We build welding cells for makers of vehicle frames, racks and farm machinery, and we need our own arc welding robot arm for them. It comes with wire feeder and torch; our cabinet, welding supply and wire drum stay outside it.

1. Payload at the tool flange is 6 kg. Reach from the turning axis to the wrist centre is 1,374 mm.
2. Six axes. With torch and cables fitted, the arm turns at least 150° each way about the vertical, bends the wrist 100° each way and twists the tool 180° each way.
3. The three main axes reach at least 150°/s and the wrist axes 330°/s. The torch returns to a taught point within ±0.15 mm.
4. The complete arm weighs no more than 200 kg and can be lifted by crane.
5. It stands on our riser, which takes four M16 anchors on a 300 mm square. The tool flange follows ISO 9409-1-40-4-M6.
6. The cabinet feeds 200 V servo motors, 2,950 W in all. Welding uses up to 350 A, with 1.2 mm wire at 15 m/min or more.
7. The arm must not sink when power fails. After weeks without mains it must start without being zeroed again.
8. If control fails, the main axes are stopped mechanically, and only cheap parts may be damaged. A torch that hits the work must stop the arm.
9. Welding current must not find a way through the arm's joints.
10. It works at 0 to 45 °C, among spatter, fume and grinding dust.
11. We plan 1,500 a year. The factory cost aim is €8,000, with feeder and torch but without the cabinet.

We machine, weld, cut and fold sheet, paint and assemble. Our suppliers forge, cast by all the usual methods, mould plastics and rubber, extrude, cut gears and heat-treat, and drives and electrical parts can be bought in.

The designer's answer:

**What the reach costs at the shoulder**

I first divide the 1,374 mm. The shoulder stands 160 mm ahead of the turning axis, the upper arm is 570 mm long, and the forearm runs 630 mm along a line 135 mm above the elbow. Stretched out, that is 160 + 570 + √(630² + 135²) = 1,374 mm.

The worst static case is the arm stretched level. My mass estimates are 22 kg for the upper arm with its reducer carriers, 14 kg for the elbow, 6 kg for feeder and mount, 6 kg for the forearm, 3 kg for the wrist and 6 kg of payload. At 0.29, 0.62, 0.65, 1.05, 1.30 and 1.42 m from the shoulder they ask for about 370 N m. A cycloidal reducer rated at 412 N m carries that. Its angular-contact bearings are to hold the arm without a second support; their moment rating has still to be checked against the turn's peak of 740 N m. The 1.1 kW motor gives 5.3 × 105 = 556 N m, so the reducer sets the limit.

Could the elbow drive sit at the shoulder and work through a parallel link? Motor and reducer weigh 7.8 kg, so moving them saves 7.8 × 9.81 × 0.57 = 44 N m. That doesn't buy a smaller class of shoulder drive, and it adds a rod, more bearings and a limit on how far the elbow folds. I keep a plain serial arm. The elbow needs about 110 N m and has 167.

The upper arm is a hollow A356 casting, 62 mm thick, on the robot's right. In iron to the same section it would weigh about 38 kg instead of 14, and the shoulder would need some 430 N m, above its rating. So the cast links beyond the shoulder are all aluminium. Base and turret don't load the shoulder, and the mass limit leaves room for them, so the cost aim makes them cast iron.

For the turn, the stretched arm has an inertia of about 50 kg m². The drive's peak of 740 N m gives 15 rad/s², so 170°/s is reached in about 0.2 s. A full-speed stop loads the anchors most: 75 kN on a pin, 113 mm from the shoulder's axis, pull up to 75 × 0.113 / 0.424 = 20 kN on one, and an M16 of class 8.8 bears 91. The turn's pin, 140 mm out, pushes each sideways with 12 kN, for which the tightening torque is yet to be set.

**A wrist with its motors close by**

Two wrist motors in the elbow would need nested shafts and bevel gears through the forearm. These cost more than two 0.6 kg motors carried further out, and their play comes straight to the torch. The two motors cost about 14 N m at the shoulder, which I accept.

The 150 W roll motor lies beside the forearm's axis and drives a hollow strain wave reducer through spur gears of 27 and 48 teeth. A 100 W motor across the fork's root drives the bend by a toothed belt. The belt comes before the 80 to 1 reduction, so 0.1 mm of belt movement on the 13.4 mm pulley radius moves the flange only 0.02 mm. Another 100 W motor drives the twist directly into its reducer.

With 6 kg at the flange, 205 mm out, and the wrist's own weight, the bend needs about 15 N m of its 22. That leaves room for a payload centred up to about 120 mm beyond the flange. Roll needs no more than the bend and has 25 N m; twist's 11 carry 6 kg up to 187 mm off its axis.

The six motors add up to exactly 2,950 W. Turn and elbow share a 750 W type, and bend and twist a 100 W type, which helps the price. At full axis speed all run within their limits; the closest is the bend, 62.5 × 80 × 28/24 = 5,833 rpm of 6,000.

**Cables through joints that turn**

The turning axis has to pass the whole harness, so its motor can't stand on the axis. It stands beside it and drives a centre gear, 26 to 104 teeth, on a hollow reducer. A fixed tube with a 42 mm bore leads the bundle through. Between a clamp under the base's deck and one in the turret 575 mm lie free, so 170° of turn means 296°/m of twist; cables and hose rated for it are still to be chosen. The five wrist leads pass the roll reducer in a stainless tube, with 635 mm free for 190°, or 299°/m. They are torsion cable rated at 360°/m.

From the turret to the upper arm the leads run in an outside sleeve, bowed over 820 mm so that it bends gently over the shoulder's whole range. It stands out more than 300 mm to the right of the turning axis, which the cell has to allow for.

The 24 mm torch cable won't pass the roll reducer's 21 mm bore. A larger hollow wrist would hide it, at more weight where weight costs most. I leave it outside. That holds the twist to 200° each way, and the torch's own sleeve, which meets the forearm, holds the bend to −114 and +119°. Both are still more than the brief asks.

**Welding gear on a precise arm**

With the feeder on the floor, the rolls would have to push wire through the full length of cable to the torch. On the elbow it costs about 38 N m at the shoulder and keeps the torch cable short. Its 40 mm rolls feed 20 m/min.

The feeder stands on a phenolic slab, and its frame, levers and motor shaft insulate too. The torch bracket is parted from the flange by a 5 mm phenolic disc and four bushes. A breakaway holder opens a switch when the torch hits something.

**When something goes wrong**

Every axis motor has a spring-applied brake. At the shoulder it holds 7.8 × 105 = 819 N m against 370; the elbow holds 302 against 110. Roll, bend and twist hold 43, 30 and 16 N m, each above its rating. A lithium cell on a card behind a small turret door keeps the encoders' turn counts. At 0.12 mA an AA cell of about 2.4 Ah lasts two years. Changing it with the mains off would lose the counts, so a supercapacitor of 0.47 F stands beside it on the card: it falls by 0.5 V in 0.47 × 0.5 / 0.00012 = 1,960 s, about half an hour.

Steel pins in urethane sleeves stop the main axes 1 to 1.5° past their ranges; forward, the elbow has a cast lug and a buffer. A slow overrun is cushioned. At full speed, by estimate 220 J for the stretched arm on the turn, a pin's 18 mm neck bends at 60 to 75 kN and the pin is replaced, while an aluminium socket round its 32 mm shank gives only at 145.

**Making, building, servicing**

At 1,500 a year the large links are cored sand castings with 1.2° draft, machined only at seats, faces and holes; die-casting tools for such hollow shapes would not pay. The fork neck and side covers are small and open, so they are gravity die cast. Plates, doors and the feeder's bracket and stay are laser-cut steel, with no tooling. Gears are hobbed from 42CrMo4. Reducers, motors, bearings, seals, torch and feeder are bought.

Assembly goes upward: base and tube, turret with its reducer, shoulder drive, upper arm, then the elbow built aside. Fork and wrist are wired and belted on the bench, and the leads are drawn back through the empty stainless tube before the fork is bolted on. Holes across the first five joints take zero pins; the sixth has two marks. Lip seals and O-rings close the three large reducers, which are greased through nipples.

**Against the brief**

- Reach: met, 1,374 mm. Payload: not shown yet. With 6 kg centred 120 mm ahead of the flange, the shoulder needs 377 N m, 92 % of its rating, and the bend nearly all its 22, on estimated masses without cables. The links' masses must first be worked out from the model.
- Range with torch: met, turn ±170°, bend −114 to +119°, twist ±200°. The controller must also keep torch and conduit stay off the turret.
- Speed: met, 170°/s at the slowest main axis and 370°/s at the slowest wrist axis. Return within ±0.15 mm: to be tested.
- Mass: met by estimate, 170 kg. Crane: missed. There are two M12 lifting eyes for 340 kg each, but on two eyes the arm can roll over about the line between them. Before the first lift a pose must be worked out, which the model doesn't have: the centre of mass well below the eyes and under that line, so that the arm hangs level, and the slings clear of upper arm and elbow. If there is none, the arm needs a third lifting point. How it hangs is then to be tested.
- Riser, flange, 200 V and 2,950 W: met. Wire: met, 20 m/min. Torch and adapter are rated 350 A and the terminal 400 A; the cables' copper section has to be worked out for that current and its duty cycle, and how warm they get is to be tested.
- Holding without power: met. Turn counts: met by calculation; the bridging time is to be tested.
- Mechanical stops: to be tested. The pins' 220 J leave out rotors and motors still pushing. With these, the necks' bend and the load on the reducers and their bearings must be worked out before release. Forward, the elbow's lug is part of the upper arm and no cheap part yields there, so the buffer has to take the whole blow: by estimate 31 J with the torch, but 55 J with 6 kg at the flange and the motor's rotor counted in (10 kg m² at 190°/s). A motor still pushing with 412 N m and the forearm's weight with 110 add 47 J over 8 mm, 89 mm from the axis. Together that is 13 kN on average; even 30 kN, 17 mm above the lug's 20 × 44 mm foot, would bend the casting with only 79 MPa, about half its yield strength. That needs a fillet at the foot, which is still drawn sharp. The wrist axes have only the controller's limits.
- Stop on collision: the holder gives way and its switch signals the stop; whether the arm stops within that give is to be tested.
- Insulation: met at both mounts; at the conduit's clamp it rests on the conduit's own sheath, so the clamp needs an insulating liner, not in the model yet.
- Guard over the feeder's live parts: missed. Rolls, wire and adapter are live and open, and the cell's fence can't protect the people who go inside it to teach and to thread wire. Before release these parts must get a hinged insulating cover, which the model doesn't have. To be worked out are its swing past the conduit stay, its openings for the knobs, the conduit, the torch and welding cables, the gas hose and the arc voltage's lead, and a back behind the adapter. Its weight comes out of the shoulder's spare 35 N m. Until it is fitted, the welding supply has to be off while anyone is inside the fence.
- 0 to 45 °C, spatter and dust: to be tested. The hanging torch and welding cables are the most exposed parts.
- Cost: not costed; bought parts, castings and labour have to be priced against the €8,000. Iron below, shared motors, untooled sheet parts and the simple wrist serve it.

design.py (build123d, millimetres) builds the pieces and their assembly, and ends with product, the parts list, where each made piece names the folder of its shop programs. Its other words: bodies: what moves as one, the first standing still; joins: how the copies of a body hold; joints: a tree, each at 0 in the pose drawn; couples: gears, screws, belts and cables; cables: drawn only; order: each copy with the way it comes from, and how far; show: about six seconds of the product at work; stands: false if it is held, hung or bolted down; mounted: what a wall, door or bench holds; part_of: the larger machine; yearly: how many are made in a year; spec: the ratings, loads, sizes and flows of such a product; turn: leaves its place by turning; drives: what moves each axis; tools: tool points with their payload. Part 1 of 5:

FILE: design.py
"""Six-axis arc welding robot, 6 kg at 1374 mm, with wire feeder and torch.

Each link is drawn in its own frame: X forward, Y to the robot's left, Z up, the origin on the axis that moves it.
"""
import math
from functools import cache
from typing import NamedTuple

from build123d import *


# ---------------------------------------------------------------- kinds of size

def facing(normal, across):
    return lambda x=0, y=0, z=0: Plane((x, y, z), x_dir=across, z_dir=normal)


up, down = facing((0, 0, 1), (1, 0, 0)), facing((0, 0, -1), (1, 0, 0))
left, right = facing((0, 1, 0), (1, 0, 0)), facing((0, -1, 0), (1, 0, 0))
front, rear = facing((1, 0, 0), (0, 1, 0)), facing((-1, 0, 0), (0, -1, 0))
CENTRE = [(0, 0)]


def polar(r, angle):
    return r * math.cos(math.radians(angle)), r * math.sin(math.radians(angle))


def ring(circle, count, first=0):
    return [polar(circle / 2, first + 360 * k / count) for k in range(count)]


def grid(us, vs):
    return [(u, v) for u in us for v in vs]


def corners(u, v):
    return grid((-u / 2, u / 2), (-v / 2, v / 2))


def on(face, u=0, v=0, w=0, turn=0):
    """A face moved along itself, lifted and turned."""
    return Plane(face.location * Pos(u, v, w) * Rot(0, 0, turn))


def over(face):
    """The same face, looking the other way."""
    return Plane(face.origin, x_dir=face.x_dir, z_dir=-face.z_dir)


class Holes(NamedTuple):
    """Holes that go down from a face; kind: drill, flat (a counterbore), ream or tap."""
    face: Plane
    points: list
    d: float
    depth: float
    kind: str = "drill"
    through: bool = False
    fine: float = 0

    @property
    def pitch(self):
        return self.fine or PITCH[self.d]


class Seat(NamedTuple):
    """A stepped bore that goes down from a face: (diameter, depth), with "H7" where it fits and has a lead-in, and "seal" where rubber slides in."""
    face: Plane
    steps: list


class Bolts(NamedTuple):
    """Screws that go into a face, their heads a grip and a washer above it."""
    face: Plane
    points: list
    m: int
    length: int
    grip: float
    head: str = "ISO4762"
    washer: float = 0

    def seen_from(self, place):
        return Plane(place.location.inverse() * self.face.location)

    def tapped(self, place=Plane.XY, through=0):
        return Holes(self.seen_from(place), self.points, self.m, through or math.ceil(self.length - self.grip - self.washer + 2 * PITCH[self.m]), "tap", bool(through))

    def clear(self, place=Plane.XY):
        return Holes(self.seen_from(place).offset(self.grip), self.points, CLEAR[self.m], self.grip, "drill", True)

    def sunk(self, depth, place=Plane.XY):
        return Holes(self.seen_from(place).offset(self.grip + depth), self.points, 2 * self.m + 2 if self.washer else COUNTERBORE[self.m], depth, "flat")


class Round(NamedTuple):
    """A turned piece from z = start: outside and inside as (diameter, up to z), or (diameter, diameter, up to z) for a taper."""
    start: float
    outside: list
    inside: list = []
    edge: float = 0.5


class Servo(NamedTuple):
    square: float
    flange: float
    barrel: float
    stator: float
    brake: float
    encoder: float
    cap: float
    pilot: float
    spigot: float
    holes: list
    m: int
    shaft: float
    reach: float
    key: float
    socket: float
    plugs: tuple = ()


class Cycloidal(NamedTuple):
    """z = 0 is the flange's seat; the output looks along +z."""
    outer: float
    flange: float
    pilot: float
    back: float
    nose: float
    output: float
    face: float
    tail: float
    bore: float
    ratio: float


class Connector(NamedTuple):
    """A rectangular connector and its place on the plate."""
    place: tuple
    flange: tuple
    body: float
    cutout: tuple
    holes: list
    m: int


class Gear(NamedTuple):
    module: float
    teeth: int
    start: float
    end: float

    @property
    def tip(self):
        return self.module * (self.teeth + 2)


# ---------------------------------------------------------------- sizes

PITCH = {3: 0.5, 4: 0.7, 5: 0.8, 6: 1, 8: 1.25, 10: 1.5, 12: 1.75, 14: 2, 16: 2}  # ISO 261
CLEAR = {3: 3.4, 4: 4.5, 5: 5.5, 6: 6.6, 8: 9, 10: 11, 12: 13.5, 14: 15.5, 16: 18}  # ISO 273
COUNTERBORE = {3: 6.5, 4: 8, 5: 10, 6: 11, 8: 15, 10: 18, 12: 20, 16: 34}
CAP_HEAD = {3: (5.5, 2.5), 4: (7, 3), 5: (8.5, 4), 6: (10, 5), 8: (13, 6), 10: (16, 8), 14: (21, 12), 16: (24, 14)}  # ISO 4762: head, key
DRAFT = 1.2
LEAD_IN = 0.5
SPOT = 2  # depth of a spot face in a casting
BACKLASH = 0.08
SPIGOT_PLAY = 0.05  # H7/h7
SHAFT_GRIP = 0.01  # interference of a bearing's inner ring, k5; its outer ring floats in H7
O_RING, O_RING_GROOVE, O_RING_STRETCH = 2, (1.6, 2.8), 1.02  # squeezed by a fifth, and tight on the groove's root
SEAL_LEAD, SEAL_LEAD_ANGLE = 2, 20  # at the mouth of a bore that an O-ring slides into
KEY_RISE = 2.5  # DIN 6885, 6 x 6
TRACK, TRACK_LEAD = 50, (46.4, 5)  # DIN 3760: a seal's track, and where its lead-in of 20 degrees starts and how long it is

# Axes
SHOULDER_X, SHOULDER_Z = 160, 450
UPPER_ARM = 570
ELBOW_RISE = 135
FOREARM = 630
WRIST_OFFSET, WRIST_LENGTH = 22, 205
BASE_HEADING = 70
POSE = {"turn": 110, "shoulder": 10, "elbow": 33, "roll": -65, "bend": 21, "twist": 80}
TRAVEL = {"turn": (-170, 170), "shoulder": (-90, 155), "elbow": (-180, 85), "roll": (-190, 190), "bend": (-130, 150), "twist": (-400, 400)}
# These are the bare arm's ranges. With the welding gear on, the controller's tool limits hold the bend within -114 and 119 (torch sleeve on the forearm)
# and the twist within 200 each way (torch cable), and its interference zones keep the conduit stay and the torch off the turret.

BASE = Rot(0, 0, BASE_HEADING)
TURRET = BASE * Rot(0, 0, POSE["turn"])
ARM = TURRET * Pos(SHOULDER_X, 0, SHOULDER_Z) * Rot(0, POSE["shoulder"], 0)
ELBOW = ARM * Pos(0, 0, UPPER_ARM) * Rot(0, POSE["elbow"], 0)
FORK = ELBOW * Pos(0, 0, ELBOW_RISE) * Rot(POSE["roll"], 0, 0)
WRIST = FORK * Pos(FOREARM, 0, 0) * Rot(0, POSE["bend"], 0)
TOOL = WRIST * Pos(WRIST_LENGTH, 0, WRIST_OFFSET) * Rot(POSE["twist"], 0, 0)

# Servo motors of frame 130, 80 and 40
SERVO_1100 = Servo(130, 12, 112, 78, 40, 34, 92, 110, 6, ring(145, 4, 45), 8, 22, 55, 6, 22)
SERVO_750 = Servo(80, 8, 79, 80, 38, 30, 74, 70, 3, ring(90, 4, 45), 5, 19, 35, 6, 16)
SERVO_150 = Servo(40, 5, 38, 70, 28, 22, 37, 30, 2.5, ring(46, 2, 45), 4, 8, 22, 0, 3)
SERVO_100 = SERVO_150._replace(stator=50)
SERVO_BEND = SERVO_100._replace(plugs=(15, 12))  # lengths of its angled plugs: power looks out of the fork's mouth, the encoder's stands on the tail
MOTOR_PLUG, MOTOR_PLUG_NOSE = (11, 8), 4  # width and height
SHAFT_FLAT = 3.5  # from the axis of an 8 mm motor shaft

# Cycloidal reducers of size 50C, 40E and 20E
TURN_UNIT = Cycloidal(222, 24, 182, 14, 39, 150, 45, 22, 66, 32.54)
SHOULDER_UNIT = Cycloidal(190, 24, 160, 22, 38, 140, 44, 32, 38, 105)
ELBOW_UNIT = Cycloidal(145, 20, 124, 18, 32, 105, 38, 27, 32, 121)

# Stops of axes 1 to 3. Urethane takes a slow overrun; at full speed (200 J) a pin's neck bends 3 mm at 60 to 75 kN, and the pin is renewed.
# Its thick shank saves the casting: 75 kN press the socket's mouth with 255 MPa, and a socket in aluminium gives only at 145 kN
STOP_PIN, STOP_ROOT, STOP_SLEEVE = 18, 2, (30, 22)
STOP_SHANK, STOP_SOCKET, STOP_DRIFT = 32, 52, 12  # a hole behind the socket lets the air out and a drift in
STOP_PIN_BLANK = Round(-STOP_SOCKET, [(STOP_SHANK - 1, STOP_SHANK + 0.04, 3 - STOP_SOCKET), (STOP_SHANK + 0.04, 0), (STOP_PIN, STOP_ROOT + STOP_SLEEVE[1])])  # r6
STOP_PULLER = Holes(up(z=STOP_PIN_BLANK.outside[-1][-1]), CENTRE, 8, 10, "tap")
BUFFER, BUFFER_STUD = (25, 25), (8, 16)  # struck on its face
LUG_HEIGHT, OVERRUN = 26, 1.5  # each stop meets so many degrees past its range


def buffer_seat(axis, radius, angle, way):
    """The seat of a buffer whose face lies at that angle and looks round the axis, anticlockwise (1) or clockwise (-1)."""
    face = on(axis, *polar(radius, angle), turn=angle)
    return Plane(face.origin, x_dir=face.x_dir, z_dir=face.y_dir * way).offset(-BUFFER[1])


def sleeve_angle(radius):
    """From a stop pin's middle to the side of its sleeve, seen from the joint's axis."""
    return math.degrees(math.asin(STOP_SLEEVE[0] / 2 / radius))


def stop_socket(face):
    return Seat(face, [(STOP_SHANK, STOP_SOCKET, "H7")])


# Base
FOOT, FOOT_HEIGHT = 360, 20
DRUM, DRUM_HEIGHT, DRUM_BORE = 342, 157, 320
DECK_UNDER, WELL_FLOOR, DECK_TOP = 96, 110, 120
BOX_WIDTH, BOX_HEIGHT = 236, 148
PANEL = rear(-205, 0, 82)
PANEL_SIZE, PANEL_WINDOW, PANEL_THICK = (222, 116), (196, 92), 4
SIGNAL_PLUG = Connector((-60, 0), (29, 96), 78, (24, 74), corners(17.5, 86), 3)  # size 16A
POWER_PLUG = Connector((0, 0), (43, 93), 73, (35, 65), corners(32, 83), 4)  # size 10B
GAS_INLET, WELD_TERMINAL, PANEL_PORT = (-86, 16), (84, 20), 8.5
CLEAT_EYE, CLEAT_BOLT = (44, 52, 21), Bolts(PANEL.offset(PANEL_THICK), [(44, 32)], 5, 8, 3)  # takes the welding cable's pull off the terminal
MARK_ANGLE, MARK_RADIUS = 38, 183  # the lugs that a pin lines up at the zero of axis 1
TURN_SEAT = down(z=161)
TURN_OUTPUT = TURN_SEAT.offset(TURN_UNIT.face)
ANCHORS = Bolts(up(), corners(300, 300), 16, 45, FOOT_HEIGHT - 2)
TURN_CARRIER_BOLTS = Bolts(TURN_OUTPUT, ring(118, 9), 10, 35, 18)
TUBE_SEAT = down(z=DECK_UNDER + 2)
TUBE_BOLTS = Bolts(TUBE_SEAT, ring(62, 4, 45), 4, 12, 4)
EARTH_BOLT = Bolts(TUBE_SEAT, [(-95, 40)], 5, 12, 2)
LANES = [(8, -12, 4), (6, -13, -5), (9, 8, 10), (6, -2, 14), (12, 11, -3), (10, 0, -12), (6, -2, 1), (1.6, -10, 12), (1.6, -8, 9)]  # each cable and its place in the bundle
TUBE_PILOT, GRIP = 52, (42, 16)
HARNESS_TUBE = Round(-136, [(TRACK_LEAD[0], TRACK, TRACK_LEAD[1] - 136), (TRACK, -112), (51, -19), (TUBE_PILOT - SPIGOT_PLAY, 0), (72, 4)], [(42, 4)])
TUBE_GROOVE = -9
CLAMP_REACH, CLAMP_SCREWS = 50, ring(30, 2)  # a harness clamp, from its foot to the bundle
LOOP_START, LOOP_HEADING, LOOP_RADIUS = (-75, 88), 20, 57  # the harness lies in a loose loop under the deck
BASE_CLAMP_BOLTS = Bolts(on(up(*LOOP_START, DECK_UNDER), turn=LOOP_HEADING + 90), CLAMP_SCREWS, 5, 20, WELL_FLOOR - DECK_UNDER - SPOT)
STOP_RADIUS, MOUND_TOP = 140, 132
BLADE, BLADE_SIZE, BLADE_HEIGHT = up(-STOP_RADIUS, 0, 104), (32, 14, 6), 50
DRAIN = on(up(z=107), turn=260)  # grease goes in at the turret's nipple, down through reducer 1, and out here between two of its screws
DRAIN_MOUTH, DRAIN_START, DRAIN_RIB, DRAIN_PLUG = 169, 30.5, 26, 10
DRAIN_PORT = Holes(Plane(DRAIN.location * front(DRAIN_MOUTH).location), CENTRE, 14, DRAIN_PLUG + 3, "tap", fine=1.5)  # for a plug DIN 906
DRAIN_DROP = Holes(on(DRAIN, DRAIN_START, 0, TURN_OUTPUT.origin.Z - DRAIN.origin.Z), CENTRE, 5, 11)  # inside the face O-ring

# Turret
SKIRT, SKIRT_UNDER, SKIRT_TOP = 356, TURN_SEAT.origin.Z, 222
BREAST = [(174, 215), (205, 350), (230, 410)]  # radius and height of the cone under the shoulder
BARREL, BARREL_POCKET, BARREL_LEFT = 194, 174, 130
TURRET_WALL, TURRET_RIGHT, TURRET_FLOOR = 10, -60, 224
SLOPE_FOOT = (-85, 298)
REAR_BOX = [(-50, -58), (-50, 134), (-168, 134, 10), (-196, 106, 10), (-199, 0), (-197, -58, 18)]
STOP_LEDGE = [(-70, 212), (158, 212), (176, 352, 3), (-36, 352, 8), (-70, 305)]
STOP_RAIL, STOP_RAIL_RIGHT = [(56, 320, 6), (128, 320, 8), (156, 262, 6), (222, 336, 3), (202, 360.5, 2), (176, 352), (56, 352)], -67
ZERO_RADII, ZERO_PIN = (104, 83), 6  # a pin through the upper arm and a lug on each barrel sets the zero of axes 2 and 3
SHOULDER_SEAT = right(SHOULDER_X, -32, SHOULDER_Z)
SHOULDER_MOTOR = on(right(SHOULDER_X, 62, SHOULDER_Z), turn=180)
TURN_GEAR, TURN_PINION = Gear(1.5, 104, 0, 12), Gear(1.5, 26, 22, 36)
TURN_MOTOR_ANGLE = 157
TURN_MOTOR = on(down(*polar(TURN_GEAR.module * (TURN_GEAR.teeth + TURN_PINION.teeth) / 2, TURN_MOTOR_ANGLE), TURRET_FLOOR + 4), turn=90)
TURN_GEAR_SEAT, TURN_BEARING_SEAT, TURN_SEAL_SEAT = up(z=193), up(z=208), up(z=219)
TURN_BEARING, TURN_SEAL = (60, 78, 10), (TRACK, 72, 8)
SHOULDER_SEAL, ELBOW_SEAL, TWIST_SEAL = (35, 52, 7), (30, 47, 7), (TRACK, 65, 8)  # DIN 3760
TURN_GEAR_BLANK = Round(0, [(TURN_GEAR.tip, TURN_GEAR.end)], [(TURN_BEARING[0] + 3 * SHAFT_GRIP, 7), (132, TURN_GEAR.end)])
TURN_PINION_BLANK = Round(6, [(33, TURN_PINION.start), (TURN_PINION.tip, TURN_PINION.end)], [(SERVO_750.shaft, TURN_PINION.end)])
TURN_PINION_SET = Holes(left(0, 16.5, 14), CENTRE, 5, 7.5, "tap", True)
TURN_CASE_BOLTS = Bolts(TURN_SEAT, ring(204, 8), 10, 40, TURN_UNIT.flange)
TURN_GEAR_BOLTS = Bolts(TURN_GEAR_SEAT, ring(76, 6), 4, 12, 7)
SHOULDER_CASE_BOLTS = Bolts(SHOULDER_SEAT, ring(175, 16), 8, 40, SHOULDER_UNIT.flange)
EYES, EYE_POST = Holes(up(z=405), [(-38, 128), (-38, -52)], 12, 24, "tap"), 32
EYE_SHIM = (13, 30, 1)  # peeled until the tight eye stands within 10 degrees of edge-on to the upper arm (DIN 580); drawn at its mean thickness
TURN_STOP = on(TURN_SEAT, STOP_RADIUS)
DOOR = Plane((54, 152, 284), x_dir=(-1, 0, 0), z_dir=(0, 1, 0))
DOOR_SIZE, DOOR_WINDOW, DOOR_THICK = (90, 110), (66, 86), 2
DOOR_BOLTS = Bolts(DOOR, corners(76, 96), 4, 10, DOOR_THICK, "ISO7380")
CARD_SIZE, CARD_THICK, CARD_HOLES, STANDOFF = (54, 76), 1.6, corners(34, 36), 14
CARD, CARD_PLUG, CARD_PEGS = over(DOOR).offset(STANDOFF), 19, [(-6, -23.2), (6, 23.2)]
CELL = (14.5, 50, 8.5)  # AA: diameter, length, and its axis above the card
SUPERCAP, SUPERCAP_PLACE = (13.5, 9.5), (-19, 0)  # it feeds the encoders while the cell is changed
POST_BOLTS = Bolts(DOOR, CARD_HOLES, 3, 6, DOOR_THICK, "ISO7380")
CARD_BOLTS = Bolts(CARD, CARD_HOLES, 3, 6, CARD_THICK, "ISO7380")
HOOD = up(0, 38, 301)
HOOD_WIDTH, HOOD_WALL = 144, 4
HOOD_SIDE = [(-190, 0), (20, 0), (20, 104), (-106, 104, 14), (-188, 42, 14)]
HOOD_FLANGE = [(-98, -86, 6), (-98, 86, 6), (-170, 86, 8), (-193, 64, 8), (-193, -86, 14)]
HOOD_BOLTS = Bolts(HOOD, grid((-108, -164), (-79, 79)), 5, 16, 5)
HOOD_GAP, HOOD_SEAL = 4.5, 6  # between the cover and the slope, and the sponge strip that fills it
TURRET_GLAND, GLAND_HOLE, GLAND_WALL = right(-145, REAR_BOX[0][1], 262), 37, 12  # far behind the shoulder, so that the sleeve's bow stays wide when the arm leans back
GLAND_BOLTS = Bolts(TURRET_GLAND, ring(54, 2), 4, 10, 3, "ISO7380")
GLAND_LANES = [(12, 5, 5), (10, -8, 0), (6, 2, -10)]
TURRET_CLAMP_BOLTS = Bolts(right(0, -CLAMP_REACH, 276), CLAMP_SCREWS, 5, 20, TURRET_WALL)

# Upper arm
ARM_INNER, ARM_PARTING, ARM_OUTER = -72, -82, -134
ARM_HUBS, ARM_BACK, ARM_BELLY = (97, 74), 760, 560  # radii of the two ends and of the two long edges
ARM_WALL, ARM_HOLLOW = 14, (135, 455)
ARM_POCKET = -106
ARM_POCKETS = [(0, 128), (UPPER_ARM, 92)]
PLATE_PAD, GAUGE_PADS, GAUGE_PAD = (-64, 290, 104, 154), [(-5, 125), (-5, 458)], (50, 20)
SHOULDER_OUTPUT = right(0, SHOULDER_SEAT.origin.Y - SHOULDER_UNIT.face, 0)
ELBOW_SEAT = right(y=-38)
ELBOW_OUTPUT = right(0, ELBOW_SEAT.origin.Y - ELBOW_UNIT.face, UPPER_ARM)
SHOULDER_ARM_BOLTS = Bolts(SHOULDER_OUTPUT, ring(72, 6), 14, 50, 28, washer=2.5)
ELBOW_ARM_BOLTS = Bolts(ELBOW_OUTPUT, ring(54, 6), 10, 45, 28, washer=2)
ARM_FACE = left(y=ARM_INNER)
PAD_FACE, ARM_PADS = ARM_FACE.offset(2), [PLATE_PAD, *(place + GAUGE_PAD for place in GAUGE_PADS)]
SIGN, SIGN_SIZE, SIGN_THICK = on(PAD_FACE, PLATE_PAD[0], -PLATE_PAD[1]), (100, 150), 1.5
SIGN_BOLTS = Bolts(SIGN, corners(90, 116), 3, 6, SIGN_THICK, "ISO7380")
DRESS_HOLES = Holes(ARM_FACE, [(-135, -252), (-84, -435), (-88, -143)], 8, 8, "tap")
TIE_HOLES = Holes(ARM_FACE, [(-106, -58), (-53, -147), (-53, -434)], 4, 6, "tap")
ELBOW_LUG = (77, 97, 253, 282)  # inner and outer radius, first and last angle; its buffer alone takes the forearm's blow, up to 102 J
SHOULDER_PIN, FORWARD_PIN, ELBOW_PIN = (113, 136.5), (113, 112.5), (91, 240)  # radius and angle
SHOULDER_BUFFER = buffer_seat(right(SHOULDER_X, -55, SHOULDER_Z), 111.5, FORWARD_PIN[1] - sleeve_angle(FORWARD_PIN[0]) - TRAVEL["shoulder"][1] - OVERRUN, 1)
ELBOW_BUFFER = buffer_seat(right(y=-55), 89, ELBOW_LUG[3] + TRAVEL["elbow"][1] + OVERRUN, -1)
DUCT = right(-66, ARM_OUTER, 290)
DUCT_LENGTH, DUCT_WIDTH, DUCT_HEIGHT, DUCT_BRIM, DUCT_THICK, DUCT_BEND = 250, 54, 40, 96, 1.5, 3
ARM_WINDOWS, ARM_WINDOW = [(0, -70), (0, 70)], (44, 70)
DUCT_CLAMP, SLEEVE = 24, 32
UPPER_LANES = [(12, -11), (10, 1.5), (6, 11)]  # power, signals and gas, side by side in the upper clamp
DUCT_BOLTS = Bolts(DUCT, corners(82, 200), 4, 10, DUCT_THICK, "ISO7380")

# Elbow housing
ELBOW_BARREL, ELBOW_POCKET, ELBOW_LEFT, ELBOW_WEB = 150, 134, 92, 50
HOUSING_HALF, HOUSING_FRONT, HOUSING_UNDER, HOUSING_WALL = 65, 147, 80, 8
HOUSING_ROOF = [(152, 190), (124, 190, 3), (120, 212, 5), (60, 209), (15, 200, 4)]
ELBOW_MOTOR = on(right(y=14), turn=180)
ROLL_GEAR, ROLL_PINION = Gear(1, 48, 9, 18), Gear(1, 27, 15, 25)
ROLL_MOTOR = on(front(72, 30, ELBOW_RISE + 22.5), turn=-90)
ROLL_MESH = math.degrees(math.atan2(ROLL_MOTOR.origin.Z - ELBOW_RISE, ROLL_MOTOR.origin.Y))
ROLL_PHASE = ROLL_MESH + 180 / ROLL_GEAR.teeth
ROLL_SEAL, ROLL_SEAL_SEAT = (38, 55, 7), rear(109, 0, ELBOW_RISE)  # DIN 3760; with the sealed bearing and the motor's sealed shaft it shuts the gears' grease in
BACK_LEAN = 26
CAP = Plane(Pos(-8, 32, 159) * Rot(0, BACK_LEAN - 90, 0))
CAP_SIZE, CAP_SHIFT, CAP_HEIGHT, CAP_WALL = (82, 60), -10, 58, 2.5
CAP_PORT = Holes(up(-29, 0, CAP_HEIGHT), CENTRE, 18, CAP_WALL)
CAP_BOLTS = Bolts(CAP, [(CAP_SHIFT + 38, 27), (CAP_SHIFT - 38, -27)], 4, 10, CAP_WALL, "ISO7380")  # a key passes beside the feeder bracket
HUMP = (-14, -57)  # behind the housing, from left to right
SIDE_RIBS, SIDE_RIB_HOLES = (18, 100), (92, 136)
GREASE_PORT = Plane((90, 52, 199), x_dir=(1, 0, 0), z_dir=(0, 1, 1))
ROLL_VENT = Holes(Plane((93, -49, 202), x_dir=(1, 0, 0), z_dir=(0, -1, 1)), CENTRE, 6, 10, "tap")  # old grease leaves here, across the gears from the plug
STOP_WAY, STOP_WAY_FLOOR = 109, -43  # the groove that the upper arm's pin and lug run in
HATCH, HATCH_SIZE, HATCH_THICK = right(103, -HOUSING_HALF, 136), (86, 92), 1.5  # over the harness plugs
HATCH_WINDOW, BAY_DEPTH = [(-34, -37, 6), (25, -37, 6), (25, 37, 6), (-34, 37, 6)], 30
HATCH_BOLTS = Bolts(HATCH, [(-37.5, -38), (-37.5, 38), (36, -38), (36, 38)], 3, 8, HATCH_THICK, "ISO7380")
ENTRY, ENTRY_SIZE, ENTRY_LENGTH, ENTRY_PLAY = front(HOUSING_FRONT, -56, 140), (18, 56), 19, 0.6  # the cables leave forward, clear of the upper arm's sweep
ENTRY_BOLTS = Bolts(ENTRY, [(-2, -34), (-2, 40)], 3, 8, 3, "ISO7380")
ENTRY_LANES = [(12, -2, -18), (10, -2, 0), (6, -2, 22), (4, -5, 10), (4, 1, 10)]  # power, signals, gas, switch and arc voltage
BAY_SOCKET = right(80, BAY_DEPTH - HOUSING_HALF, 133)
BAY_PLUGS, BAY_BOLTS = [(-11, 22), (12, 20)], Bolts(BAY_SOCKET, [(0, -28), (0, 28)], 4, 10, 3)  # place and width of the power and signal plugs

# Forearm
TUBE = front(HOUSING_FRONT, 0, ELBOW_RISE)
TUBE_LENGTH, TUBE_SPIGOT, TUBE_BORE, TUBE_MOUTH = 264, 72, 60, 68
TUBE_SKIN = [(51, 22), (46, 60), (41.5, 110), (41, 165), (43, 215), (47.5, 252)]  # radius and length
TUBE_PLUG = front(43, 0, 158)
TUBE_FLANGE, TUBE_STRAP = (90, 102, 18), (179, 14)  # width, height and corner; place and width
FOREARM_BOLTS = Bolts(TUBE, corners(72, 78), 6, 30, 18)  # a straight driver passes the tube's front end
TUBE_DOWEL = on(TUBE, 0, -44, turn=90)  # it clocks the tube, in a slot of the housing
ROLL_ZERO, ZERO_LUG = polar(53, 200), (11, 12)  # a pin of 4 along the axis, through a lug on the tube and one on the neck, sets the zero of axis 4
ROLL_SEAT = TUBE.offset(TUBE_LENGTH)
ROLL_OUTER, ROLL_FLANGE, ROLL_PILOT, ROLL_BACK, ROLL_FACE, ROLL_OUTPUT, ROLL_RATIO = 95, 8, 74, 25.5, 19, 62, 50  # hollow strain wave unit of size 20
ROLL_INPUT, ROLL_INPUT_END = over(ROLL_SEAT).offset(31.5), 34
ROLL_CASE_BOLTS = Bolts(ROLL_SEAT, ring(84, 12, 15), 3, 16, ROLL_FLANGE)
ROLL_HUB_BOLTS = Bolts(ROLL_INPUT, ring(27.5, 6, 30), 3, 8, 4)
ROLL_SHAFT = front(79, 0, ELBOW_RISE)
ROLL_SHAFT_LENGTH, ROLL_JOURNAL, ROLL_BEARING = 293, 27, (25, 37, 7)
ROLL_KEY, ROLL_KEY_DEPTH, ROLL_KEYS = (3, 10), 1.8, (22, 284.5)  # DIN 6885 A, small for the thin wall
ROLL_KEY_TOP = ROLL_JOURNAL / 2 - ROLL_KEY_DEPTH + ROLL_KEY[0]
ROLL_KEYWAY = ROLL_KEY_TOP + 0.2
ROLL_TRACK_END, ROLL_GEAR_END = 30, 33  # the seal runs on the gear's hub, behind a lead-in of 20 degrees
ROLL_SHAFT_BLANK = Round(0, [(ROLL_BEARING[0] + SHAFT_GRIP, ROLL_BEARING[2]), (ROLL_JOURNAL + 0.03, ROLL_GEAR_END), (28, 276), (ROLL_JOURNAL - 0.02, ROLL_SHAFT_LENGTH)], [(21, ROLL_SHAFT_LENGTH)], 0.3)
ROLL_GEAR_BLANK = Round(ROLL_GEAR.start, [(ROLL_GEAR.tip, ROLL_GEAR.end), (ROLL_SEAL[0], ROLL_TRACK_END), (ROLL_SEAL[0], 35.8, ROLL_GEAR_END)], [(ROLL_JOURNAL, ROLL_GEAR_END)], 0.3)
ROLL_PINION_BLANK = Round(4, [(19, ROLL_PINION.start), (ROLL_PINION.tip, ROLL_PINION.end)], [(SERVO_150.shaft, ROLL_PINION.end)], 0.3)
ROLL_PINION_SET = Holes(front(9.5, 0, 9.5), CENTRE, 4, 6.5, "tap", True)
ROLL_HUB_BLANK = Round(-3, [(42, 24)], [(ROLL_INPUT_END, 0), (20.5, 7), (ROLL_JOURNAL, 22.5), (ROLL_JOURNAL, ROLL_JOURNAL + 1.4, 24)], 0.3)
ROLL_HUB_SET = Holes(front(21, 0, 16), CENTRE, 4, 8, "tap", True)
HUB_PORT = Holes(Plane(Rot(0, 0, ROLL_PHASE) * front(43.4, 0, ROLL_INPUT.origin.X - HOUSING_FRONT - ROLL_HUB_SET.face.origin.Z).location),
                 CENTRE, 6, 10, "tap", True)  # a key reaches the hub's set screw through it
LINER, LINER_SIZE, LINER_SEAT, LINER_END = front(70, 0, ELBOW_RISE), (19.05, 1, 367), 19, 18.9  # drawn tube of 3/4 inch
NECK = front(420)
NECK_LENGTH, NECK_END, NECK_RECESS, NECK_PILOT = 36, (98, 93, 14), 10, 3
NECK_BOLTS = Bolts(NECK.offset(NECK_RECESS), ring(46, 8, 22.5), 4, 16, 7)
CLOCKING_SLOT = (5, 4, 2)  # a round dowel that only clocks a piece stands in a slot
NECK_DOWEL = Holes(down(23, 0, NECK_RECESS), CENTRE, 3, NECK_BOLTS.grip, "ream", True)
DIAMOND_SHANK, DIAMOND_HEAD, DIAMOND_LAND = 6, (3.99, 4), 1.2  # the neck's dowel: its head, 4 g6, slides into the reducer and bears only across the radius
LINER_BUSH = Round(NECK_RECESS, [(35, 14), (24.1, 24)], [(28, 12), (19.4, 18), (16, 24)], 0.3)  # trapped against the reducer; it covers the liner's mouth
WRIST_LANES = [(5, 3, -3), (4, -3, -3), (5, 3, 3), (4, -3, 3), (2.4, 0, 0)]

# Fork
FORK_ROOT = NECK.offset(NECK_LENGTH)
FORK_HALF, FORK_SIDE, FORK_FLOOR, FORK_GAP, FORK_RIM = 46.5, 56, 44, 38, 5
FORK_CROTCH = [(505, 50), (536, 12, 12), (536, -12, 12), (512, -41, 12), (476, -49)]
FORK_BOLTS = Bolts(rear(FORK_ROOT.origin.X), corners(80, 70), 5, 16, 6)
COVER_START, COVER_HEIGHT, COVER_WALL = 468, 15, 3.5
COVER_BOLTS = Bolts(up(), grid((490, 580), (-39, 39)), 4, 12, 5)
COVER_SEATS = [left(y=FORK_SIDE), right(y=-FORK_SIDE)]
BEND_SEAT = right(FOREARM, FORK_FLOOR)
BEND_OUTER, BEND_FLANGE, BEND_PILOT, BEND_FACE, BEND_OUTPUT, BEND_RATIO = 78, 8, 63, 18, 48, 80
BEND_CASE_BOLTS = Bolts(over(BEND_SEAT), ring(70, 12, 15), 3, 10, 4.5)
BELT_PITCH, BELT_TEETH, BELT_WIDTH, BELT_SPAN, BELT_PLANE = 3, 115, 9, 133.5, 59  # HTD 3M
BELT_BACK, BELT_LAND, BELT_TOOTH = 0.8, 0.4, [(-1, 0), (-0.5, 1.1), (0.5, 1.1), (1, 0)]
PULLEYS, PULLEY_FACE, PULLEY_RIM = (24, 28), 10, 1.2
BEND_MOTOR = on(left(FOREARM - BELT_SPAN, FORK_FLOOR), turn=180)
MOTOR_PLATE_THICK = 4
MOTOR_PLATE_BOLTS = Bolts(BEND_MOTOR, [(-9, -30), (-9, 30)], 4, 12, MOTOR_PLATE_THICK)
TRUNNION_SEAT = right(FOREARM, -FORK_FLOOR)
BEND_BEARING = (30, 42, 7)
TRUNNION_BORE = 44
TRUNNION = Round(-15, [(BEND_BEARING[0] + SHAFT_GRIP, -8), (33, -6), (TRUNNION_BORE - 0.02, 0), (64, 4)], [(22, 4)])
TRUNNION_BOLTS = Bolts(TRUNNION_SEAT, ring(54, 4, 45), 4, 10, 4)
TWIST_LANES = [(5, 4), (4, -1), (2.4, -4.7)]  # the twist motor's power, encoder and earth leads, side by side
FORK_CLEAT, FORK_CLEAT_SIZE = front(526, -52, 24), (16, 9, 10)  # it holds them where their slack loop starts
FORK_CLEAT_BOLT = Bolts(right(y=-FORK_FLOOR), [(FORK_CLEAT.origin.X, 34)], 4, 10, 4, "ISO7380")

# Wrist
HUB, HUB_HALF, WRIST_HALF = 80, 36.5, 35.5
WRIST_SIDE = [(-30, -15, 16), (160, -15), (160, 58), (10, 58, 24), (-30, 20, 20)]
NOSE = front(140, 0, WRIST_OFFSET)
NOSE_COLLAR, NOSE_SPIGOT = 88, 66
BEND_OUTPUT_FACE = right(y=FORK_FLOOR - BEND_FACE)
BEND_BEARING_SEAT = left(y=-36)
TWIST_GRIP, TWIST_GRIP_SEAT = (38, 8), right(y=-26.5)  # it holds the leads behind the bearing, so that no twist reaches the motor's plugs
WRIST_BOLTS = Bolts(BEND_OUTPUT_FACE, ring(27, 6), 5, 16, 7, washer=1)
BEND_ZERO = 35  # a pin of 4 through the fork into the wrist, so far ahead of the axis, sets the zero of axis 5
LID, LID_SIZE, LID_WINDOW, LID_THICK = up(78, 0, 59), (104, 40), (78, 26), 1.5
LID_BOLTS = Bolts(LID, corners(92, 28), 3, 6, LID_THICK, "ISO7380")
TWIST_OUTER, TWIST_FACE, TWIST_OUTPUT, TWIST_RATIO = 62, 27, 38, 50
TWIST_SEAT = NOSE.offset(14)
TWIST_MOTOR = on(NOSE, w=-3, turn=90)
NOSE_LENGTH = 55
NOSE_BLANK = Round(-3, [(NOSE_SPIGOT - 0.03, 0), (NOSE_COLLAR, 7), (71, 30), (71, 70, NOSE_LENGTH)],
                   [(SERVO_100.pilot, 14), (TWIST_OUTER, NOSE_LENGTH - TWIST_SEAL[2]), (TWIST_SEAL[1], NOSE_LENGTH)])
NOSE_PORT = Holes(left(0, 35.5, 10.5), CENTRE, 5, 7, "tap")  # a key reaches the wave generator's set screw through it
TWIST_SET = Holes(front(9, 0, -3.5), CENTRE, 4, 6, "tap", True)
NOSE_BOLTS = Bolts(NOSE, ring(79.5, 4, 45), 4, 16, 7)
TWIST_CASE_BOLTS = Bolts(over(TWIST_SEAT), ring(56, 8, 22.5), 3, 20, 13)
FLANGE = front()
FLANGE_BLANK = Round(-26, [(TRACK_LEAD[0], TRACK, TRACK_LEAD[1] - 26), (TRACK, -9), (58, -6), (50, 0)], [(TWIST_OUTPUT, -24), (6, -16), (25, 0)])  # ISO 9409-1-40-4-M6
FLANGE_BOLTS = Bolts(FLANGE.offset(-24), ring(17, 6), 4, 16, 8)
DOWEL = Holes(FLANGE, [(0, 20)], 6, 7, "ream")  # ISO 9409-1-40-4-M6

# Torch mount
DISC_THICK, DISC_SPIGOT = 5, 25
DISC_BLANK = Round(-4, [(DISC_SPIGOT - 0.03, 0), (58, DISC_THICK), (DISC_SPIGOT - 0.03, 8)], [(12, 8)])
BUSH, BUSH_HOLE, BUSH_LENGTH, BUSH_COLLAR = 8, 8.2, 11, (13, 2)  # insulates each screw from the bracket
BRACKET_WASHER, BRACKET_SPRING, BRACKET_SPRING_HEIGHT = (6.4, 12, 1.6), (6.4, 12, 1.5), 1.7  # a flat washer, and on it a conical one that is 1.9 high when free
# The bracket's screws are tightened to 5 N m: 4 kN each, 50 MPa on the collars; the conical washers follow their settling
BRACKET_BOLTS = Bolts(FLANGE, ring(40, 4, 45), 6, 25, 13, washer=BUSH_COLLAR[1] + BRACKET_WASHER[2] + BRACKET_SPRING_HEIGHT)  # ISO 9409-1-40-4-M6
BRACKET_HUB, BRACKET_HALF = 58, 17
BRACKET_SIDE = [(24, 10), (24, 68, 14), (-2, 96, 14), (-2, 142, 6), (-20, 142, 6), (-20, 88, 26), (8, 56, 14), (8, 10)]
HOLDER = front(0, 0, 122)
HOLDER_BOLTS = Bolts(over(HOLDER), [(0, -9), (0, 9)], 6, 25, 16)
HOLDER_DOWELS, DOWEL_DEPTH = ring(19, 2), 5
TORCH = front(78, 0, 172)
TORCH_BARREL, TORCH_TAIL, CLAMP_SIZE, CLAMP_GAP = 30, 130, (40, 54), 1
CLAMP = up(TORCH.origin.X, 0, 143)
CLAMP_HEIGHT, CLAMP_CAP_HEIGHT = TORCH.origin.Z - CLAMP.origin.Z - CLAMP_GAP, 20
CLAMP_CAP = CLAMP.offset(CLAMP_HEIGHT + 2 * CLAMP_GAP)
CLAMP_BOLTS = Bolts(CLAMP, ring(12, 2), 5, 16, 7)
CLAMP_DOWELS = ring(28, 2)  # the front one runs on into the torch's barrel and keys it
CLAMP_CAP_BOLTS = Bolts(CLAMP.offset(CLAMP_HEIGHT), corners(24, 42), 5, 30, CLAMP_CAP_HEIGHT + 2 * CLAMP_GAP)
SWAN_START, SWAN_STRAIGHT, SWAN_RADIUS, SWAN_ANGLE, SWAN_END, SWAN_TUBE = 62, 130, 80, 42, 62, 18
NOZZLE = Plane(TORCH.location * Pos(0, -SWAN_RADIUS, SWAN_STRAIGHT) * Rot(SWAN_ANGLE, 0, 0) * Pos(0, SWAN_RADIUS, SWAN_END))
BOOT_STUD = Holes(down(18, 0, -BRACKET_HUB / 2 - 1), CENTRE, 5, 9, "tap")

# Wire feeder
FEEDER_SLOPE = 10
SADDLE = Plane(Pos(2, 0, 204) * Rot(0, -FEEDER_SLOPE, 0))
FEEDER = ELBOW * SADDLE.location
TRAY_ENDS, TRAY_WIDTH, TRAY_HEIGHT, TRAY_THICK, TRAY_BEND = (-132, 88), 108, 26, 3, 6
TRAY_BOLTS = Bolts(up(), grid((36, 74), (-20, 20)), 6, 16, TRAY_THICK)
PAD, PAD_SIZE = up(10, 0, TRAY_THICK), (164, 88, 15)
PAD_BOLTS = Bolts(over(PAD), grid((-58, -26), (-32, 32)) + [(52, -36), (52, 36)], 4, 12, TRAY_THICK)
FEEDER_FOOT = PAD.offset(PAD_SIZE[2])
FEEDER_BOLTS = Bolts(FEEDER_FOOT, grid((-74, 74), (-34, 36)), 5, 16, 6)
WIRE_Y, WIRE_Z = 21, 116
FEED_ROLLS, FEED_ROLL, KNOBS = (43, -22), 40, (81, -66)
FEED_GEAR, FEED_PINION = Gear(1, 40, 0.5, 5), Gear(1, 25, 0.5, 5)
STRAIGHTENER_ROLLS = [(-96, 105), (-118, 126.5), (-140, 105)]
STAY_THICK = 8
STAY = right(y=TRAY_WIDTH / 2 + STAY_THICK)
STAY_SIDE = [(-76, 8, 3), (-76, 26, 3), (-166, 26, 3), (-166, 94, 16), (-278, 94, 3), (-278, 77, 3), (-184, 77, 3), (-184, 8, 6)]
STAY_BOLTS = Bolts(left(0, TRAY_WIDTH / 2, 17), [(-85, 0), (-123, 0)], 5, 20, STAY_THICK)
CONDUIT_CLAMP = left(-264, TRAY_WIDTH / 2, 85)
CONDUIT_BOLTS = Bolts(CONDUIT_CLAMP, [(-6, 0), (6, 0)], 4, 16, STAY_THICK)
CONDUIT, CONDUIT_SLIT = 13, 2
CONDUIT_EYE = Plane((CONDUIT_CLAMP.origin.X, WIRE_Y, 101), x_dir=(0, -1, 0), z_dir=(-4, 0, -1))
PINCH_BOLT = Bolts(Plane(CONDUIT_EYE.location * right(y=CONDUIT_SLIT / 2).location), [(15, 0)], 4, 12, CONDUIT_SLIT + 4)
CONDUIT_INLET, NIPPLE_LENGTH = Holes(rear(-162, WIRE_Y, WIRE_Z), CENTRE, 6, 10, "tap", True), 30


def motor_bolts(place, servo, length):
    return Bolts(over(place), [(u, -v) for u, v in servo.holes], servo.m, length, servo.flange)


def end_bolt(place, servo):
    return Bolts(place.offset(servo.reach), CENTRE, 6, 25, 12, washer=1)


TURN_MOTOR_BOLTS, SHOULDER_MOTOR_BOLTS = motor_bolts(TURN_MOTOR, SERVO_750, 16), motor_bolts(SHOULDER_MOTOR, SERVO_1100, 25)
ELBOW_MOTOR_BOLTS, ROLL_MOTOR_BOLTS = motor_bolts(ELBOW_MOTOR, SERVO_750, 16), motor_bolts(ROLL_MOTOR, SERVO_150, 12)
BEND_MOTOR_BOLTS, TWIST_MOTOR_BOLTS = motor_bolts(BEND_MOTOR, SERVO_100, 10), motor_bolts(TWIST_MOTOR, SERVO_100, 12)


# ---------------------------------------------------------------- features

CUT, KEEP = Mode.SUBTRACT, Mode.INTERSECT


def outline(face, points):
    """A sketch through corners (u, v) or (u, v, radius)."""
    with BuildSketch(face) as sketch:
        Polygon(*[p[:2] for p in points], align=None)
        for u, v, radius in (p for p in points if len(p) == 3):
            fillet(sketch.vertices().sort_by_distance((u, v, 0))[0], radius)
    return sketch.sketch


def wrapped(face, circles):
    """A sketch drawn anticlockwise round circles (u, v, radius); a negative radius is a hollow, none a corner."""
    runs = []
    for (u0, v0, r0), (u1, v1, r1) in zip(circles, circles[1:] + circles[:1]):
        side = math.atan2(v1 - v0, u1 - u0) - math.acos((r0 - r1) / math.hypot(u1 - u0, v1 - v0))
        runs.append([(u + r * math.cos(side), v + r * math.sin(side)) for u, v, r in ((u0, v0, r0), (u1, v1, r1))])
    with BuildSketch(face) as sketch:
        with BuildLine():
            for before, run, circle in zip(runs[-1:] + runs, runs, circles):
                if circle[2]:
                    TangentArc(before[1], run[0], tangent=Vector(before[1]) - Vector(before[0]))
                Line(*run)
        make_face()
    return sketch.sketch


def oblong(face, width, height, radius=0, points=CENTRE):
    with BuildSketch(face) as sketch:
        with Locations(*points):
            if 2 * radius == min(width, height):
                SlotOverall(max(width, height), 2 * radius, rotation=90 * (height > width))
            elif radius:
                RectangleRounded(width, height, radius)
            else:
                Rectangle(width, height)
    return sketch.sketch


def disc(face, d, points=CENTRE):
    with BuildSketch(face) as sketch:
        with Locations(*points):
            Circle(d / 2)
    return sketch.sketch


def sector(face, inner, outer, first, last, corner=2):
    """A piece of a ring between two angles."""
    with BuildSketch(face) as sketch:
        with BuildLine():
            arcs = [CenterArc((0, 0), r, first, last - first) for r in (inner, outer)]
            for end in (0, 1):
                Line(arcs[0] @ end, arcs[1] @ end)
        make_face()
        fillet(sketch.vertices(), corner)
    return sketch.sketch


def spun(face, points, mode=Mode.ADD):
    """Revolves a half section (radius, height above the face) about the face's normal."""
    revolve(outline(Plane(face.origin, x_dir=face.x_dir, z_dir=-face.y_dir), points), Axis(face.origin, face.z_dir), mode=mode)


def lying_in(part, face):
    """The edges of a part that lie in a face."""
    return [e for e in part.edges() if all(abs((e @ t - face.origin).dot(face.z_dir)) < 1e-3 for t in (0, 0.3, 0.7, 1))]


def boss(sketch, height, edge=0, taper=DRAFT):
    """A drafted extrusion with its far edge rounded; a negative height goes behind the sketch."""
    foot = Plane(sketch.face())
    with BuildPart() as part:
        extrude(foot.to_local_coords(sketch.face()), abs(height))
        draft(part.faces().sort_by(Axis.Z)[1:-1], Plane.XY, taper)
        if edge:
            fillet(lying_in(part, up(z=abs(height))), edge)
    return foot.from_local_coords(part.solid() if height > 0 else part.solid().mirror(Plane.XY))


def slab(sketch, half, edge=0):
    """A side outline drawn out to both sides of its parting."""
    return boss(sketch, half, edge) + boss(sketch, -half, edge)


def contour(blank, inside=False):
    """(radius, z) along the outside or the bore of a turned piece, with its edges chamfered."""
    rows, way, z, points = blank.inside if inside else blank.outside, -1 if inside else 1, blank.start, []
    for k, row in enumerate(rows):
        r0, r1, end, c = row[0] / 2, row[-2] / 2, row[-1], blank.edge
        points += [(r0 - way * c, z), (r0, z + c)] if k == 0 or way * (r0 - rows[k - 1][-2] / 2) > c else [(r0, z)]
        points += [(r1, end - c), (r1 - way * c, end)] if k == len(rows) - 1 or way * (r1 - rows[k + 1][0] / 2) > c else [(r1, end)]
        z = end
    return list(dict.fromkeys(points))


def turned(blank, face=Plane.XY, mode=Mode.ADD):
    bore = contour(blank, True) or [(0, blank.start), (0, blank.outside[-1][-1])]
    spun(face, contour(blank) + bore[::-1], mode)


def bore(*seats):
    for face, steps in seats:
        points, top = [(0, 0)], 0
        for d, depth, *fit in steps:
            flare, lead = (SEAL_LEAD * math.tan(math.radians(SEAL_LEAD_ANGLE)), SEAL_LEAD) if "seal" in fit else (LEAD_IN, LEAD_IN)
            points += [(d / 2 + flare, -top), (d / 2, -top - lead)] if fit else [(d / 2, -top)]
            points.append((d / 2, -depth))
            top = depth
        spun(face, points + [(0, -top)], CUT)


def o_ring_bore(seat):
    return seat - 2 * O_RING_GROOVE[0]


def o_ring_groove(seat, z):
    half = O_RING_GROOVE[1] / 2
    spun(up(z=z), grid([o_ring_bore(seat) / 2], (-half, half)) + grid([seat], (half, -half)), CUT)


def pilot_of(holes):
    """Diameter and depth of the drill that goes before a tap or reamer."""
    if holes.kind == "tap":
        return round(holes.d - holes.pitch + 0.01, 1), holes.depth + (0 if holes.through else 3 * holes.pitch)
    return holes.d - 0.2, holes.depth + (0 if holes.through else 0.5)


def port(thread, length):
    """A passage for grease, tapped at its mouth."""
    return Holes(thread.face, thread.points, pilot_of(thread)[0], length, "drill", True), thread


def drill(*patterns):
    for holes in patterns:
        extrude(disc(holes.face, holes.d, holes.points), -holes.depth, mode=CUT, clean=False)
        if holes.kind in ("tap", "ream") and not holes.through:
            d, depth = pilot_of(holes)
            extrude(disc(holes.face, d, holes.points), -depth, mode=CUT, clean=False)

def cut_teeth(gear):
    """Involute teeth of 20 degrees, one of them on +X."""
    pitch, pressure = gear.module * gear.teeth / 2, math.radians(20)
    base, root, tip = pitch * math.cos(pressure), pitch - 1.25 * gear.module, pitch + 1.1 * gear.module

    def half(r):
        roll = math.acos(min(base / r, 1))
        return math.degrees((math.pi * gear.module / 2 - BACKLASH) / (2 * pitch) + math.tan(pressure) - pressure - math.tan(roll) + roll)

    radii = [max(root, base), pitch, tip]
    with BuildSketch(up(z=gear.start)) as gaps:
        with BuildSketch(mode=Mode.PRIVATE) as gap:
            with BuildLine():
                flanks = [[polar(r, side * (180 / gear.teeth - half(r))) for r in radii] for side in (-1, 1)]
                floor = [polar(root, side * (180 / gear.teeth - half(root))) for side in (-1, 1)] if root < base else []
                for flank in flanks:
                    ThreePointArc(*flank)
                Polyline(flanks[0][0], *floor, flanks[1][0])
                Line(flanks[0][2], flanks[1][2])
            make_face()
        with PolarLocations(0, gear.teeth, 180 / gear.teeth):
            add(gap.sketch)
    extrude(gaps.sketch, gear.end - gear.start, mode=CUT)


# ---------------------------------------------------------------- base

BASE_SEATS = [Seat(up(z=DECK_TOP), [(TURN_UNIT.output, DECK_TOP - TURN_OUTPUT.origin.Z, "H7"), (TUBE_PILOT, DECK_TOP - DECK_UNDER, "H7")]),
              Seat(down(z=DECK_UNDER), [(76, 2), (TUBE_PILOT, 8, "H7", "seal")])]
BASE_DOWELS = Holes(up(z=FOOT_HEIGHT), [(165, -110), (165, 110)], 8, FOOT_HEIGHT, "ream", True)
BASE_DRAINS = Holes(up(z=DECK_TOP), ring(270, 4, 45), 8, DECK_TOP - DECK_UNDER, "drill", True)
PANEL_BOLTS = Bolts(PANEL, grid((-104, -30, 30, 104), (-52, 52)), 4, 10, PANEL_THICK, "ISO7380")
SIGNAL_BOLTS, POWER_BOLTS = (Bolts(on(PANEL, *c.place, PANEL_THICK), c.holes, c.m, 8, 4) for c in (SIGNAL_PLUG, POWER_PLUG))
BLADE_POCKET = [size + 0.1 for size in BLADE_SIZE]
BASE_HOLES = [ANCHORS.clear(), ANCHORS.sunk(SPOT), TURN_CARRIER_BOLTS.clear(), TURN_CARRIER_BOLTS.sunk(SPOT), TUBE_BOLTS.tapped(), PANEL_BOLTS.tapped(),
              Holes(TUBE_SEAT.offset(2), EARTH_BOLT.points, 18, 2, "flat"), EARTH_BOLT.tapped(through=WELL_FLOOR - TUBE_SEAT.origin.Z),
              Holes(up(z=DRUM_HEIGHT), [polar(MARK_RADIUS, MARK_ANGLE)], 6, 6), BASE_CLAMP_BOLTS.clear(), BASE_CLAMP_BOLTS.sunk(SPOT)]
DRAIN_HOLES = [DRAIN_DROP, Holes(DRAIN_PORT.face, CENTRE, pilot_of(DRAIN_PORT)[0], DRAIN_MOUTH - DRAIN_START - 1.5), DRAIN_PORT]


@cache
def base_skin():
    with BuildPart() as base:
        add(boss(disc(up(), DRUM), DRUM_HEIGHT, 2))
        add(boss(oblong(up(-170), 140, BOX_WIDTH), BOX_HEIGHT, 6))
        fillet([e for e in base.edges(Select.NEW) if e.center().Z > 1], 4)
        add(boss(oblong(up(), FOOT, FOOT, 26), FOOT_HEIGHT, 3, 3))
        split(bisect_by=PANEL, keep=Keep.BOTTOM)
        spun(up(*polar(MARK_RADIUS - 18, MARK_ANGLE), DRUM_HEIGHT), [(0, 0), (27, 0), (27, -9), (0, -30)])
    return base.part


@cache
def base_room():
    with BuildPart() as room:
        add(boss(disc(up(), DRUM_BORE), DECK_UNDER, 10))
        extrude(oblong(PANEL, *PANEL_WINDOW, 10), -30)
        extrude(oblong(on(PANEL, v=-23), PANEL_WINDOW[0], 46, 10), -90)
        extrude(oblong(on(PANEL, -84, -6), 28, 64, 10), -54)  # the gas hose turns down in it
    return room.part


@cache
def base_well():
    """The room round the reducer, with the mound that holds the stop blade and the rib that the grease drain runs in."""
    with BuildPart() as well:
        spun(up(), [(84, DRUM_HEIGHT), (DRUM_BORE / 2, DRUM_HEIGHT), (DRUM_BORE / 2 - 2, WELL_FLOOR, 6), (90, WELL_FLOOR, 5), (86, DECK_TOP), (0, DECK_TOP), (0, DRUM_HEIGHT)])
        add(boss(oblong(up(-146, 0, WELL_FLOOR - 2), 60, 80, 8), MOUND_TOP - WELL_FLOOR + 2, 2), mode=CUT)
        add(boss(oblong(on(DRAIN, 124), 90, DRAIN_RIB), 12, 4, 3), mode=CUT)
    return well.part


def make_base():
    with BuildPart() as base:
        add(base_skin())
        add([base_room(), base_well()], mode=CUT)
        bore(*BASE_SEATS)
        extrude(oblong(BLADE, *BLADE_POCKET), BLADE_HEIGHT, mode=CUT)
        drill(*BASE_HOLES, BASE_DOWELS, BASE_DRAINS, *DRAIN_HOLES)
        for hole in DRAIN_HOLES[:2]:  # the two drills meet at their points
            spun(hole.face.offset(-hole.depth), [(0, 0), (hole.d / 2, 0), (0, -0.3 * hole.d)], CUT)
    return base.part


def make_stop_blade():
    with BuildPart() as blade:
        extrude(oblong(up(), *BLADE_SIZE), BLADE_HEIGHT)
    return blade.part


def make_stop_pin():
    with BuildPart() as pin:
        turned(STOP_PIN_BLANK)
        fillet(min(lying_in(pin, up()), key=lambda edge: edge.length), STOP_ROOT)
        drill(STOP_PULLER)
    return pin.part


PANEL_TAPS = [bolts.tapped(PANEL, PANEL_THICK) for bolts in (SIGNAL_BOLTS, POWER_BOLTS, CLEAT_BOLT)]


def make_connector_plate():
    with BuildPart() as plate:
        extrude(oblong(up(), *PANEL_SIZE, 5), PANEL_THICK)
        for plug in (SIGNAL_PLUG, POWER_PLUG):
            extrude(oblong(up(*plug.place), *plug.cutout, 2), PANEL_THICK, mode=CUT)
        drill(PANEL_BOLTS.clear(PANEL), Holes(up(z=PANEL_THICK), [GAS_INLET, WELD_TERMINAL], PANEL_PORT, PANEL_THICK), *PANEL_TAPS)
    return plate.part


def make_harness_tube():
    with BuildPart() as tube:
        turned(HARNESS_TUBE)
        o_ring_groove(TUBE_PILOT, TUBE_GROOVE)
        drill(TUBE_BOLTS.clear(TUBE_SEAT))
    return tube.part


# ---------------------------------------------------------------- turret

def motor_seat(place, servo, spot, seal):
    """Spot face, pilot and seal seat for a motor."""
    pilot = SPOT + servo.spigot + 1
    return Seat(over(place).offset(SPOT), [(spot, SPOT), (servo.pilot, pilot, "H7"), (seal[1], pilot + seal[2], "H7")])


def datum_bore(place, servo, seal, wall):
    """The hole behind the seal. It is bored with the reducer's pilot, and the motor's pilot is centred on it."""
    return Seat(place.offset(wall), [(seal[1] - 7, wall - servo.spigot - seal[2], "H7")])


def buffer_flat(seat):
    """What is milled away for a buffer, from the side."""
    floor = Plane(seat.origin + (0, BUFFER[0] / 2 + 1, 0) + seat.z_dir * 4, x_dir=seat.x_dir, z_dir=(0, -1, 0))
    return oblong(floor, BUFFER[0] + 14, 8)


TURRET_SEATS = [
    Seat(TURN_SEAT, [(TURN_UNIT.pilot, TURN_UNIT.back + 1, "H7", "seal"), (166, TURN_BEARING_SEAT.origin.Z - SKIRT_UNDER),
                     (TURN_BEARING[1], TURN_BEARING_SEAT.origin.Z + TURN_BEARING[2] - SKIRT_UNDER, "H7"), (TURN_SEAL[1], 66, "H7"), (TURN_SEAL[1] - 8, 70)]),
    Seat(over(TURN_MOTOR).offset(SPOT), [(102, SPOT), (SERVO_750.pilot, SPOT + 4, "H7"), (46, 41)]),
    Seat(SHOULDER_SEAT, [(SHOULDER_UNIT.pilot, SHOULDER_UNIT.back + 1, "H7", "seal")]),
    motor_seat(SHOULDER_MOTOR, SERVO_1100, 166, SHOULDER_SEAL), datum_bore(SHOULDER_MOTOR, SERVO_1100, SHOULDER_SEAL, 26), stop_socket(TURN_STOP)]
TURRET_DRAINS = Holes(up(z=TURRET_FLOOR), [(-150, -10), (-118, 94), (110, 100)], 6, 20, "drill", True)
TURN_GREASE = Holes(up(z=TURRET_FLOOR), [(-35, 60), (-58, -18)], 6, 10, "tap")  # inlet and vent
SHOULDER_VENT = Holes(over(SHOULDER_MOTOR), [(0, 69)], 6, 10, "tap")
